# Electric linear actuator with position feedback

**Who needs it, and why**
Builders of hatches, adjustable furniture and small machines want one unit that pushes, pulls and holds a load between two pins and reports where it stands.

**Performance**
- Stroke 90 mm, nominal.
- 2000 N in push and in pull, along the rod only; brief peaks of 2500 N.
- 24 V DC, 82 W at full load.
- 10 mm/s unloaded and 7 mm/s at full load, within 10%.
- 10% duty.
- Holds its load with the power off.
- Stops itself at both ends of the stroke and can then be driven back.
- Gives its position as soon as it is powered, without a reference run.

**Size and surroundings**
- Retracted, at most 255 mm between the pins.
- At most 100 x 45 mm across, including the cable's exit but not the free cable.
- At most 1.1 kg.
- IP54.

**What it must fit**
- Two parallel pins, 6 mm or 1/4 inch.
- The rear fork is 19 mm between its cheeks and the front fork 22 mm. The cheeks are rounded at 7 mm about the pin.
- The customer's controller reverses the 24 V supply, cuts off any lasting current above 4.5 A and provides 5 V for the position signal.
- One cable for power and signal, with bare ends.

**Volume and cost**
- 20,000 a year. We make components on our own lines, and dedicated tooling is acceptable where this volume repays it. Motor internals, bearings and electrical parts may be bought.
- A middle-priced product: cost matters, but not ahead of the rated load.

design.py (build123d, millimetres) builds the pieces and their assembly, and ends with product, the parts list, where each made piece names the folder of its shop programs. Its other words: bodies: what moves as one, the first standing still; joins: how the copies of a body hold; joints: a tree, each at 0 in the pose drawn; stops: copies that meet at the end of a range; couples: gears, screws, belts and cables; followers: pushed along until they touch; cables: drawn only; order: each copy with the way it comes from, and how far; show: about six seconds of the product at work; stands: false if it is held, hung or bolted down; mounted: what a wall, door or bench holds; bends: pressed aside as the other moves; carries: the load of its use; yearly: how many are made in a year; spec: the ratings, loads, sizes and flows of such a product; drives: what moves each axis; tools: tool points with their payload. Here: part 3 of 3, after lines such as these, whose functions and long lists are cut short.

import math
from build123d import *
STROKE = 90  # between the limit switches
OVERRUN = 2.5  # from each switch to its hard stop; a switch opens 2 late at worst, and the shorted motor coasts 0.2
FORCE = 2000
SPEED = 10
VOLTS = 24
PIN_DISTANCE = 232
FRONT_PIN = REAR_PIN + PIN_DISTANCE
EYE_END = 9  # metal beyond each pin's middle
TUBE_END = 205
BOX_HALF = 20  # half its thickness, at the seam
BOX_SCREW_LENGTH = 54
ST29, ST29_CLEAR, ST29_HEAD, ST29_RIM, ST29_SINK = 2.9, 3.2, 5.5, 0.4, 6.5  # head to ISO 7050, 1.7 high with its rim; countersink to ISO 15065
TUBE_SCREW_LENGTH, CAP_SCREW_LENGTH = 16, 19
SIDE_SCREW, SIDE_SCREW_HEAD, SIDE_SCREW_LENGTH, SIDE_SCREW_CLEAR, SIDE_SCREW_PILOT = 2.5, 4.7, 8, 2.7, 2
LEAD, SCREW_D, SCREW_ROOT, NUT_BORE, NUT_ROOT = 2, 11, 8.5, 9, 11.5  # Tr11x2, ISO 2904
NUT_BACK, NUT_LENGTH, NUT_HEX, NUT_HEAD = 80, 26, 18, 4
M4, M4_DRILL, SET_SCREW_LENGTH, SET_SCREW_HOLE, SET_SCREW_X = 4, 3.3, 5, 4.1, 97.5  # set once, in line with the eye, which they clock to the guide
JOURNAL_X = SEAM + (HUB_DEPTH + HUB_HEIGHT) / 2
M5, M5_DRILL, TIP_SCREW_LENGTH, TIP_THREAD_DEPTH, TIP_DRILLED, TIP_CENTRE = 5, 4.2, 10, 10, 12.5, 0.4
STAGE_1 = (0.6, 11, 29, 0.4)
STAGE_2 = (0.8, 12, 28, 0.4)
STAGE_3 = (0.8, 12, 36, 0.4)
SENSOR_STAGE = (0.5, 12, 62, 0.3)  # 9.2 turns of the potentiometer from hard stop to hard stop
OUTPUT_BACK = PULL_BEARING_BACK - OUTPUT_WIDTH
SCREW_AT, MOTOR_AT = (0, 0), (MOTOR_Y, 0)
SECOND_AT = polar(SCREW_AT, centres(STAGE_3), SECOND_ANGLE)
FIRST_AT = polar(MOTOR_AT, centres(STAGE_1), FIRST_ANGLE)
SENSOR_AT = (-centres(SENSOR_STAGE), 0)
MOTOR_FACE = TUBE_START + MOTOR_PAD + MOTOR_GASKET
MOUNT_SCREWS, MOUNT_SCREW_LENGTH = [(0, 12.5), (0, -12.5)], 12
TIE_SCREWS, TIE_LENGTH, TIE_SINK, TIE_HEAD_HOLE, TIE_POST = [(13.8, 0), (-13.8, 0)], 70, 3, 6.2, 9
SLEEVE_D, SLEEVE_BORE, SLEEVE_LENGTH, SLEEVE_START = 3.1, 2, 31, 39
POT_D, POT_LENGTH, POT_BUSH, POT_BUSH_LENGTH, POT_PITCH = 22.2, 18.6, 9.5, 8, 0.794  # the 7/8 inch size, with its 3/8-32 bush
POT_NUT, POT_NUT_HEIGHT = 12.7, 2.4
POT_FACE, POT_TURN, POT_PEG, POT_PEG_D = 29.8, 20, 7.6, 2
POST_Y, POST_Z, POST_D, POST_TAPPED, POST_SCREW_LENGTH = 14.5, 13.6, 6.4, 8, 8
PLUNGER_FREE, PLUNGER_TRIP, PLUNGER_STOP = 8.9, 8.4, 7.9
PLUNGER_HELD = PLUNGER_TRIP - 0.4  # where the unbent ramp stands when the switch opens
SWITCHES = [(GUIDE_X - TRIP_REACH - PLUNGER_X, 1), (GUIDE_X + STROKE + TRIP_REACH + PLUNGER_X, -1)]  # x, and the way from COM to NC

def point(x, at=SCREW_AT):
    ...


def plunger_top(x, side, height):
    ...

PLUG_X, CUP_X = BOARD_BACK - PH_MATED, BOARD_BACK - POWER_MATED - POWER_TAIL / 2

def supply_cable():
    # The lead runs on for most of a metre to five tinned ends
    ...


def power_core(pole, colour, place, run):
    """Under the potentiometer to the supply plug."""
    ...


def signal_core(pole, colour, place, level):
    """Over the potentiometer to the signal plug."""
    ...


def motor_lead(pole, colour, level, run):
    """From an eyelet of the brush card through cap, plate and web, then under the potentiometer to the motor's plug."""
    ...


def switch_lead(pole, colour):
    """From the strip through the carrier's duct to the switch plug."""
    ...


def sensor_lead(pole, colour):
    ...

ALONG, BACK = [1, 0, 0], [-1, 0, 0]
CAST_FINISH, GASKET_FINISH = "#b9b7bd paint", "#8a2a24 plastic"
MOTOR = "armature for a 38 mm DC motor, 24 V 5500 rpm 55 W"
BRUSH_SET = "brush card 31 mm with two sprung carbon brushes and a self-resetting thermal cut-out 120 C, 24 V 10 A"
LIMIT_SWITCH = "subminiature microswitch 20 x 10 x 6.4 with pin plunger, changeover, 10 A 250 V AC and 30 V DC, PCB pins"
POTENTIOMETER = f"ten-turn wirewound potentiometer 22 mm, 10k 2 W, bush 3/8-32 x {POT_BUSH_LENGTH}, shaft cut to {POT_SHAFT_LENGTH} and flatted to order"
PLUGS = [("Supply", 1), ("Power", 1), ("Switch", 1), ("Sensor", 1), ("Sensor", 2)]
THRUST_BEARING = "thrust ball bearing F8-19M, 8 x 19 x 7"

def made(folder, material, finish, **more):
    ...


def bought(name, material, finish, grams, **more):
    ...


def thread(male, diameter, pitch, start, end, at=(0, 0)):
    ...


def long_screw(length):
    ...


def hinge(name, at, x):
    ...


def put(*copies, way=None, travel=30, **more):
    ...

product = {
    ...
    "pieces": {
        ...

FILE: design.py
        "Motor front cap": made("motor_front_cap", "aluminium A380", "polished aluminium", set=True),
        "Motor end cap": made("motor_end_cap", "aluminium A380", "polished aluminium"),
        "Motor can": made("motor_can", "mild steel S235", CAST_FINISH),
        "Magnet holder": made("magnet_holder", "PA6-GF30", "black plastic"),
        "Sensor pinion": made("sensor_pinion", "acetal (POM)", "white plastic"),
        "Sensor wheel": made("sensor_wheel", "PA6", "white plastic"),
        "Sensor bracket": made("sensor_bracket", "galvanised steel DX51D", "zinc steel"),
        "Switch carrier": made("switch_carrier", "PA6-GF30 V0", "black plastic"),
        "Switch strip": made("switch_strip", "FR4", "green plastic"),
        "Junction board": made("junction_board", "FR4", "green plastic"),
        "Armature": bought(MOTOR, "steel", "steel", 88),
        "Armature winding": bought(MOTOR, "copper", "copper", 48),
        "Magnet": bought("ferrite arc magnet for a 38 mm motor, 34 x 24 x 42", "ferrite", "dark grey plastic", 31),
        "Motor bush": bought("flanged sintered bush 4 x 8 x 8, flange 12 x 2", "sintered bronze", "bronze", 2.8),
        "Brush card": bought(BRUSH_SET, "phenolic laminate", "brown plastic", 3),
        "Brush": bought(BRUSH_SET, "carbon", "dark grey plastic", 0.3),
        "Brush spring": bought(BRUSH_SET, "stainless steel", "stainless steel", 0.05),
        "Thermal cut-out": bought(BRUSH_SET, "pbt", "white plastic", 1),
        "Thrust bearing race": bought(THRUST_BEARING, "bearing steel 100Cr6", "ground steel", 5.5),
        "Thrust bearing washer": bought(THRUST_BEARING, "bearing steel 100Cr6", "ground steel", 3.3),
        "Journal bush": bought("wrapped composite bush 8 x 10 x 4", "bronze and PTFE on steel", "bronze", 0.8),
        "Gear pin": bought("hardened and ground pin 3 h6 x 20", "hardened steel, 60 HRC", "ground steel", 1.1),
        "Gear bush": bought("wrapped composite bush 3 x 4.5 x 3", "bronze and PTFE on steel", "bronze", 0.2),
        "Lead sleeve": bought(f"silicone and glass sleeving 2 x 0.55, cut to {SLEEVE_LENGTH}", "silicone", "white rubber", 0.2),
        "Rod seal": {"bought": "ORING 20x2"},
        "Potentiometer": bought(POTENTIOMETER, "pbt", "blue plastic", 16, threads=[thread(True, POT_BUSH, POT_PITCH, 0.5, POT_BUSH_LENGTH)]),
        "Potentiometer shaft": bought(POTENTIOMETER, "brass", "nickel", 3),
        "Potentiometer nut": bought("panel nut 3/8-32", "brass", "nickel", 1.4, threads=[thread(False, POT_BUSH, POT_PITCH, 0, POT_NUT_HEIGHT)]),
        "Limit switch": bought(LIMIT_SWITCH, "pbt", "black plastic", 1.5),
        "Limit switch plunger": bought(LIMIT_SWITCH, "pbt", "red plastic", 0.02),
        "Diode": bought("Schottky diode 5 A 100 V, case SMB", "epoxy", "black plastic", 0.1),
        "Suppressor": bought("two-way suppressor diode, 30 V stand-off, 600 W, case SMB", "epoxy", "black plastic", 0.1),
        "Supply socket": bought("board connector AMASS XT30UPB-M, 15 A", "PA66", "yellow plastic", 0.8),
        "Supply plug": bought("plug AMASS XT30U-F, 15 A", "PA66", "yellow plastic", 0.9),
        "Power socket": bought("board connector AMASS XT30UPB-F, 15 A", "PA66", "yellow plastic", 0.9),
        "Power plug": bought("plug AMASS XT30U-M, 15 A", "PA66", "yellow plastic", 0.8),
        "Switch socket": bought("board connector AMASS MR30PB-F, 15 A", "PA66", "yellow plastic", 1.3),
        "Switch plug": bought("plug AMASS MR30-M, 15 A", "PA66", "yellow plastic", 1.2),
        "Sensor socket": bought("JST PH header B3B-PH-K, 2 A", "PA66", "white plastic", 0.2),
        "Sensor plug": bought("JST PH plug PHR-3, 2 A", "PA66", "white plastic", 0.2),
        "Cover screw": long_screw(BOX_SCREW_LENGTH),
        "Tie screw": long_screw(TIE_LENGTH),
        "Post screw": {"bought": f"ISO7045 M3x{POST_SCREW_LENGTH}"},
        "Motor screw": {"bought": f"ISO10642 M3x{MOUNT_SCREW_LENGTH}"},
        "Cap screw": {"bought": f"TAPPING {ST29}x{CAP_SCREW_LENGTH}"},
        "Tube screw": bought(f"countersunk tapping screw ISO 7050 ST{ST29} x {TUBE_SCREW_LENGTH}", "steel", "zinc steel", 0.7, threads=[thread(True, ST29, -1.1, -1.7, -TUBE_SCREW_LENGTH)]),
        "Side screw": bought(f"countersunk thread-forming screw for plastics {SIDE_SCREW} x {SIDE_SCREW_LENGTH}", "steel", "zinc steel", 0.3, threads=[thread(True, SIDE_SCREW, -1.1, -1.2, -SIDE_SCREW_LENGTH)]),
        "Set screw": {"bought": f"ISO4026 M4x{SET_SCREW_LENGTH}"},
        "Tip screw": {"bought": f"ISO7045 M5x{TIP_SCREW_LENGTH}"},
        "Tip washer": bought("heavy washer DIN 7349 M5, 5.3 x 15 x 2, 200 HV", "steel", "zinc steel", 2.4),
        "Nut washer": {"bought": "ISO7089 M6"},
        "Lock nut": {"bought": "ISO7040 M6"},
    },
    "bodies": {
        "frame": ["Gear plate-1"],
        "rod": ["Rod-1", "Drive nut-1", "Nut guide-1", "Set screw-1", "Set screw-2", "Cam spring-1"],
        "screw": ["Lead screw-1", "Tip collar-1", "Tip washer-1", "Tip screw-1", "Thrust bearing washer-1", "Thrust bearing washer-2", "Output gear-1", "Nut washer-1", "Lock nut-1", "Sensor pinion-1"],
        "second gear": ["Second gear-1", "Gear bush-3", "Gear bush-4"],
        "first gear": ["First gear-1", "Gear bush-1", "Gear bush-2"],
        "rotor": ["Armature-1", "Armature winding-1", "Motor pinion-1"],
        "sensor": ["Potentiometer shaft-1", "Sensor wheel-1"],
        "in switch": ["Limit switch plunger-1"],
        "out switch": ["Limit switch plunger-2"],
    },
    "joins": [
        ["Strain relief-1", "Supply cable-1", "overmould"],
        ["Cam spring-1", "Nut guide-1", "snap"],
        ["Journal bush-1", "Gear plate-1", "press"],
        ["Thrust bearing race-1", "Gear plate-1", "press"],
        ["Thrust bearing race-2", "Gear plate-1", "press"],
        ["Gear pin-1", "Gear plate-1", "press"],
        ["Gear pin-2", "Gear plate-1", "press"],
        *[[f"Gear bush-{k}", gear, "press"] for k, gear in ((1, "First gear-1"), (2, "First gear-1"), (3, "Second gear-1"), (4, "Second gear-1"))],
        ["Lead sleeve-1", "Motor front cap-1", "press"],
        ["Lead sleeve-2", "Motor front cap-1", "press"],
        ["Motor pinion-1", "Armature-1", "press"],
        ["Sensor pinion-1", "Lead screw-1", "press"],  # on a flat and a knurl
        ["Sensor wheel-1", "Potentiometer shaft-1", "press"],  # on a flat, and captive between the potentiometer's bush and the web
        ["Motor bush-1", "Motor front cap-1", "press"],
        ["Motor bush-2", "Motor end cap-1", "press"],
        ["Motor front cap-1", "Brush card-1", "stake"],
        ["Magnet-1", "Motor can-1", "glue"],
        ["Magnet-2", "Motor can-1", "glue"],
        ["Magnet holder-1", "Motor can-1", "glue"],
        # Medium thread lock, which a spanner undoes
        ["Rod-1", "Drive nut-1", "glue"],
        ["Set screw-1", "Rod-1", "glue"],
        ["Set screw-2", "Rod-1", "glue"],
        ["Tip screw-1", "Lead screw-1", "glue"],
        ["Lock nut-1", "Lead screw-1", "glue"],
        # Non-setting sealant, which carries no load and parts by hand once the screws are out
        ["Gear housing-1", "Gear plate-1", "glue"],
        ["Outer tube-1", "Gear plate-1", "glue"],
        ["Cap gasket-1", "Outer tube-1", "glue"],  # the cap's screws are both on the ribs' side, and hardly press it at the flat
        ["Cap gasket-1", "Front cap-1", "glue"],
        ["Side screw-1", "Outer tube-1", "glue"],
        ["Cap screw-1", "Front cap-1", "glue"],
        ["Cap screw-2", "Front cap-1", "glue"],
        ["Limit switch-1", "Switch strip-1", "solder"],
        ["Limit switch-2", "Switch strip-1", "solder"],
        *[[f"Diode-{k}", "Switch strip-1", "solder"] for k in (1, 2, 3, 4)],
        ["Suppressor-1", "Switch strip-1", "solder"],
        ["Limit switch-1", "Switch carrier-1", "press"],
        ["Limit switch-2", "Switch carrier-1", "press"],
        *[[f"{name} socket-{k}", "Junction board-1", "solder"] for name, k in PLUGS],
        # The plugs are held by their sprung contacts, and pull off by hand
        *[[f"{name} plug-{k}", f"{name} socket-{k}", "press"] for name, k in PLUGS],
    ],
    "joints": [
        {"name": "rod", "type": "slide", "on": "frame", "moves": "rod", "at": point(TUBE_END), "axis": ALONG, "range": [-OVERRUN, STROKE + OVERRUN]},
        hinge("screw", SCREW_AT, JOURNAL_X),
        hinge("second gear", SECOND_AT, OUTPUT_BACK),
        hinge("first gear", FIRST_AT, OUTPUT_BACK),
        hinge("rotor", MOTOR_AT, MOTOR_FACE),
        hinge("sensor", SENSOR_AT, POT_FACE),
        *[{"name": name, "type": "slide", "on": "frame", "moves": name, "at": plunger_top(*switch, height), "axis": [0, 0, -1], "range": [height - PLUNGER_FREE, height - PLUNGER_STOP]}
          for name, switch, height in zip(("in switch", "out switch"), SWITCHES, (PLUNGER_HELD, PLUNGER_FREE))],
    ],
    "stops": [
        {"joint": "rod", "at": -OVERRUN, "between": ["Drive nut-1", "Lead screw-1"]},
        {"joint": "rod", "at": STROKE + OVERRUN, "between": ["Drive nut-1", "Tip collar-1"]},
    ],
    "couples": [
        {"follows": "screw", "drive": "rod", "ratio": -360 / LEAD, "between": ["Lead screw-1", "Drive nut-1"]},
        {"follows": "second gear", "drive": "screw", "ratio": -STAGE_3[2] / STAGE_3[1], "between": ["Second gear-1", "Output gear-1"]},
        {"follows": "first gear", "drive": "second gear", "ratio": -STAGE_2[2] / STAGE_2[1], "between": ["First gear-1", "Second gear-1"]},
        {"follows": "rotor", "drive": "first gear", "ratio": -STAGE_1[2] / STAGE_1[1], "between": ["Motor pinion-1", "First gear-1"]},
        {"follows": "sensor", "drive": "screw", "ratio": -SENSOR_STAGE[1] / SENSOR_STAGE[2], "between": ["Sensor wheel-1", "Sensor pinion-1"]},
    ],
    "followers": [
        {"joint": "in switch", "between": ["Limit switch plunger-1", "Cam spring-1"], "toward": -1},
        {"joint": "out switch", "between": ["Limit switch plunger-2", "Cam spring-1"], "toward": -1},
    ],
    "bends": [["Cam spring-1", f"Limit switch{part}-{k}"] for part in ("", " plunger") for k in (1, 2)],
    # 5500 rpm through 18.5:1 and a 2 mm lead give the rating plate's 10 mm/s, which is the unloaded speed. 2000 N ask 1.9 N m of the screw and
    # 0.12 N m of the motor (0.04 N m/A, 2.4 ohms, 0.39 N m at stall), which then takes 3.4 A and gives 6.9 mm/s; the peak takes 4.1 A.
    # The screw's lead angle is 3.6 degrees, so it holds the load without a brake down to a friction of 0.06.
    "drives": [{"joint": "rod", "by": ["Motor can-1", "Armature-1"], "rated": FORCE, "peak": 2500, "speed": SPEED, "brake": False}],
    "tools": [{"on": "Rod-1", "at": point(FRONT_PIN), "payload_kg": 200}],
    # Rails, both from the user's controller, which has the reversing bridge, a cut-off at 4.5 A, a slow 5 A fuse and the stop button:
    #   24 V, 3.4 A at rated load, 10 A for some hundredths of a second at the start: red core - supply plug - switch plug - strip (the closed
    #   contacts of both switches) - switch plug - motor's plug - thermal cut-out - brushes - motor's plug - supply plug - black core.
    #   A switch that trips shorts the motor through a diode and the strip's third lead; a second diode lets the motor back away, and a
    #   suppressor across the motor takes the winding's current while the contact is on its way.
    #   5 V, 0.5 mA: yellow core - the two sensor plugs, which are wired alike - potentiometer; its wiper returns on green, its foot on white.
    "cables": [
        supply_cable(),
        power_core(0, "black plastic", (-1.3, 0), [(22.7, -27, -14.4), (22.7, -12, -14.4), (CUP_X, 0, -14)]),
        power_core(1, "red plastic", (0.1, -1.1), [(24.5, -30, -14.4), (24.5, -10, -14.4), (CUP_X, 1, -10.8)]),
        signal_core(0, "yellow plastic", (-0.3, 1.4), 19),
        signal_core(1, "green plastic", (0.9, 1.1), 20.2),
        signal_core(2, "white plastic", (1.5, 0), 21.4),
        motor_lead(0, "black plastic", 26.6, [(26.6, -30, -9.5), (26.6, -24, -12.5), (26.6, -17, -12.5), (CUP_X, -7, -10.5)]),
        motor_lead(1, "red plastic", 28.4, [(28.4, -31, -7.5), (28.4, -24, -12.4), (28.4, -15, -12.4), (CUP_X, -6, -6.5)]),
        switch_lead(0, "black plastic"),
        switch_lead(1, "red plastic"),
        switch_lead(2, "blue plastic"),
        sensor_lead(0, "yellow plastic"),
        sensor_lead(1, "green plastic"),
        sensor_lead(2, "white plastic"),
    ],
    # The nut, gears, thrust bearings and O-ring are greased, and the M3 screws go in with a drop of thread lock.
    "order": [
        # The magnets are magnetised in the can, in a fixture that takes the holder's key, so that the red lead always drives the rod out
        {"group": "stator", "steps": [put("Motor can-1"), put("Magnet holder-1", way=BACK), put("Magnet-1", "Magnet-2", way=ALONG, travel=55)]},
        {"group": "end cap", "steps": [put("Motor end cap-1"), put("Motor bush-2", way=BACK)]},
        {"group": "motor", "steps": [
            put("Motor front cap-1"),
            put("Motor bush-1", way=ALONG),
            put("Brush card-1", "Brush-1", "Brush-2", "Brush spring-1", "Brush spring-2", "Thermal cut-out-1", way=ALONG),
            put("Armature-1", "Armature winding-1", way=ALONG),
            put("Motor pinion-1", way=BACK),  # the press bears on the shaft's far end, which is still bare
            put("Can gasket-1", way=ALONG, travel=80),
            put("@stator", way=ALONG, travel=80),
            put("Can gasket-2", way=ALONG),
            put("@end cap", way=ALONG),
            put("Tie screw-1", "Tie screw-2", way=BACK, travel=90),
            put("Lead sleeve-1", "Lead sleeve-2", way=BACK),  # then the plug is soldered on, and the motor is run
        ]},
        {"group": "first gear", "steps": [put("First gear-1"), put("Gear bush-1", way=BACK), put("Gear bush-2", way=ALONG)]},
        {"group": "second gear", "steps": [put("Second gear-1"), put("Gear bush-3", way=BACK), put("Gear bush-4", way=ALONG)]},
        {"group": "strip", "steps": [
            put("Switch strip-1"),
            put("Diode-1", "Diode-2", "Diode-3", "Diode-4", "Suppressor-1", way=[0, 0, 1]),
            put("Limit switch-1", "Limit switch plunger-1", way=[0, 0, 1]),
            put("Limit switch-2", "Limit switch plunger-2", way=[0, 0, 1]),
        ]},
        {"group": "carrier", "steps": [put("Switch carrier-1"), put("@strip", way=[0, -1, 0])]},
        {"group": "tube", "steps": [put("Outer tube-1"), put("@carrier", way=BACK, travel=140)]},
        {"group": "guide", "steps": [put("Nut guide-1"), put("Cam spring-1", way=[0, 1, 0])]},

        {"group": "spindle", "steps": [
            put("Lead screw-1"),
            put("Drive nut-1", way=ALONG, travel=126, lead=LEAD, at=point(NUT_BACK)),
            put("Tip collar-1", way=ALONG),
            put("Tip washer-1", way=ALONG),
            put("Tip screw-1", way=ALONG),
            put("Rod-1", way=ALONG, travel=130),
            put("@guide", way=ALONG, travel=165),  # turned until its holes meet the rod's
            put("Set screw-1", way=[0, 0, 1]),
            put("Set screw-2", way=[0, 0, -1]),
        ]},
        {"group": "lead", "steps": [put("Supply cable-1"), put("Strain relief-1", in_place="poured")]},
        {"group": "sensor", "steps": [
            put("Sensor bracket-1"),
            put("Potentiometer-1", "Potentiometer shaft-1", way=BACK),
            put("Potentiometer nut-1", way=ALONG),
            put("Sensor wheel-1", way=ALONG),
        ]},
        {"group": "board", "steps": [put("Junction board-1"), put(*[f"{name} socket-{k}" for name, k in PLUGS], way=BACK)]},
        put("Gear plate-1"),
        put("Journal bush-1", way=BACK),
        put("Gear pin-1", "Gear pin-2", way=BACK),
        put("Thrust bearing race-1", "Thrust bearing washer-1", way=ALONG),  # each race is pressed home in the bare plate; grease holds the rest of its bearing
        put("Thrust bearing race-2", "Thrust bearing washer-2", way=BACK),
        put("@spindle", way=ALONG, travel=45),
        put("@tube", way=ALONG, travel=200),  # the strip's plug goes ahead through the plate's window
        put("Tube screw-1", "Tube screw-2", "Tube screw-3", "Tube screw-4", way=BACK, travel=45),
        put("Motor gasket-1", way=ALONG, travel=190),
        put("@motor", way=ALONG, travel=205),
        put("Motor screw-1", "Motor screw-2", way=BACK, travel=40),
        put("@first gear", way=BACK),
        put("Output gear-1", way=BACK),
        put("Nut washer-1", way=BACK),
        put("Lock nut-1", way=BACK),  # drawn up until the two thrust bearings have no play
        put("@second gear", way=BACK),
        put("Gear housing-1", way=BACK),  # the motor's and the strip's plugs go ahead through the web's windows
        put("Sensor pinion-1", way=BACK),
        put("@sensor", way=BACK),  # with the rod in, and the potentiometer two thirds of a turn from its end
        put("Post screw-1", "Post screw-2", way=BACK),
        put("@board", way=BACK),
        put("Post screw-3", "Post screw-4", way=BACK),
        put(*[f"{name} plug-{k}" for name, k in PLUGS], way=BACK),
        put("Cover gasket-1", way=BACK),
        put("@lead", way=BACK),
        put("Rear cover-1", way=BACK),
        put("Cover screw-1", "Cover screw-2", "Cover screw-3", way=BACK, travel=80),
        put("Rod bush-1", way=ALONG, travel=50),
        put("Side screw-1", way=[0, 1, 0]),
        put("Cap gasket-1", way=ALONG, travel=45),
        put("Rod seal-1", way=ALONG, travel=45),
        put("Front cap-1", way=ALONG, travel=45),
        put("Cap screw-1", "Cap screw-2", way=ALONG, travel=50),
    ],
    "show": [{"move": {"rod": STROKE}, "seconds": 3, "steady": True}, {"move": {"rod": 0}, "seconds": 3, "steady": True}],
    "carries": [{"on": ["Rod-1"], "newtons": FORCE, "way": BACK}],
    "stands": False,
    "mounted": ["Rear cover-1"],
    "spec": {
        "grams": 960,
        "size": [PIN_DISTANCE + 2 * EYE_END, None, 2 * BOX_HALF],
        "volts": VOLTS,
        "watts": 82,
        "ip": 54,
        "loads": [{"on": "Rod-1", "newtons": FORCE, "way": ALONG, "at": point(FRONT_PIN)}],
    },
}
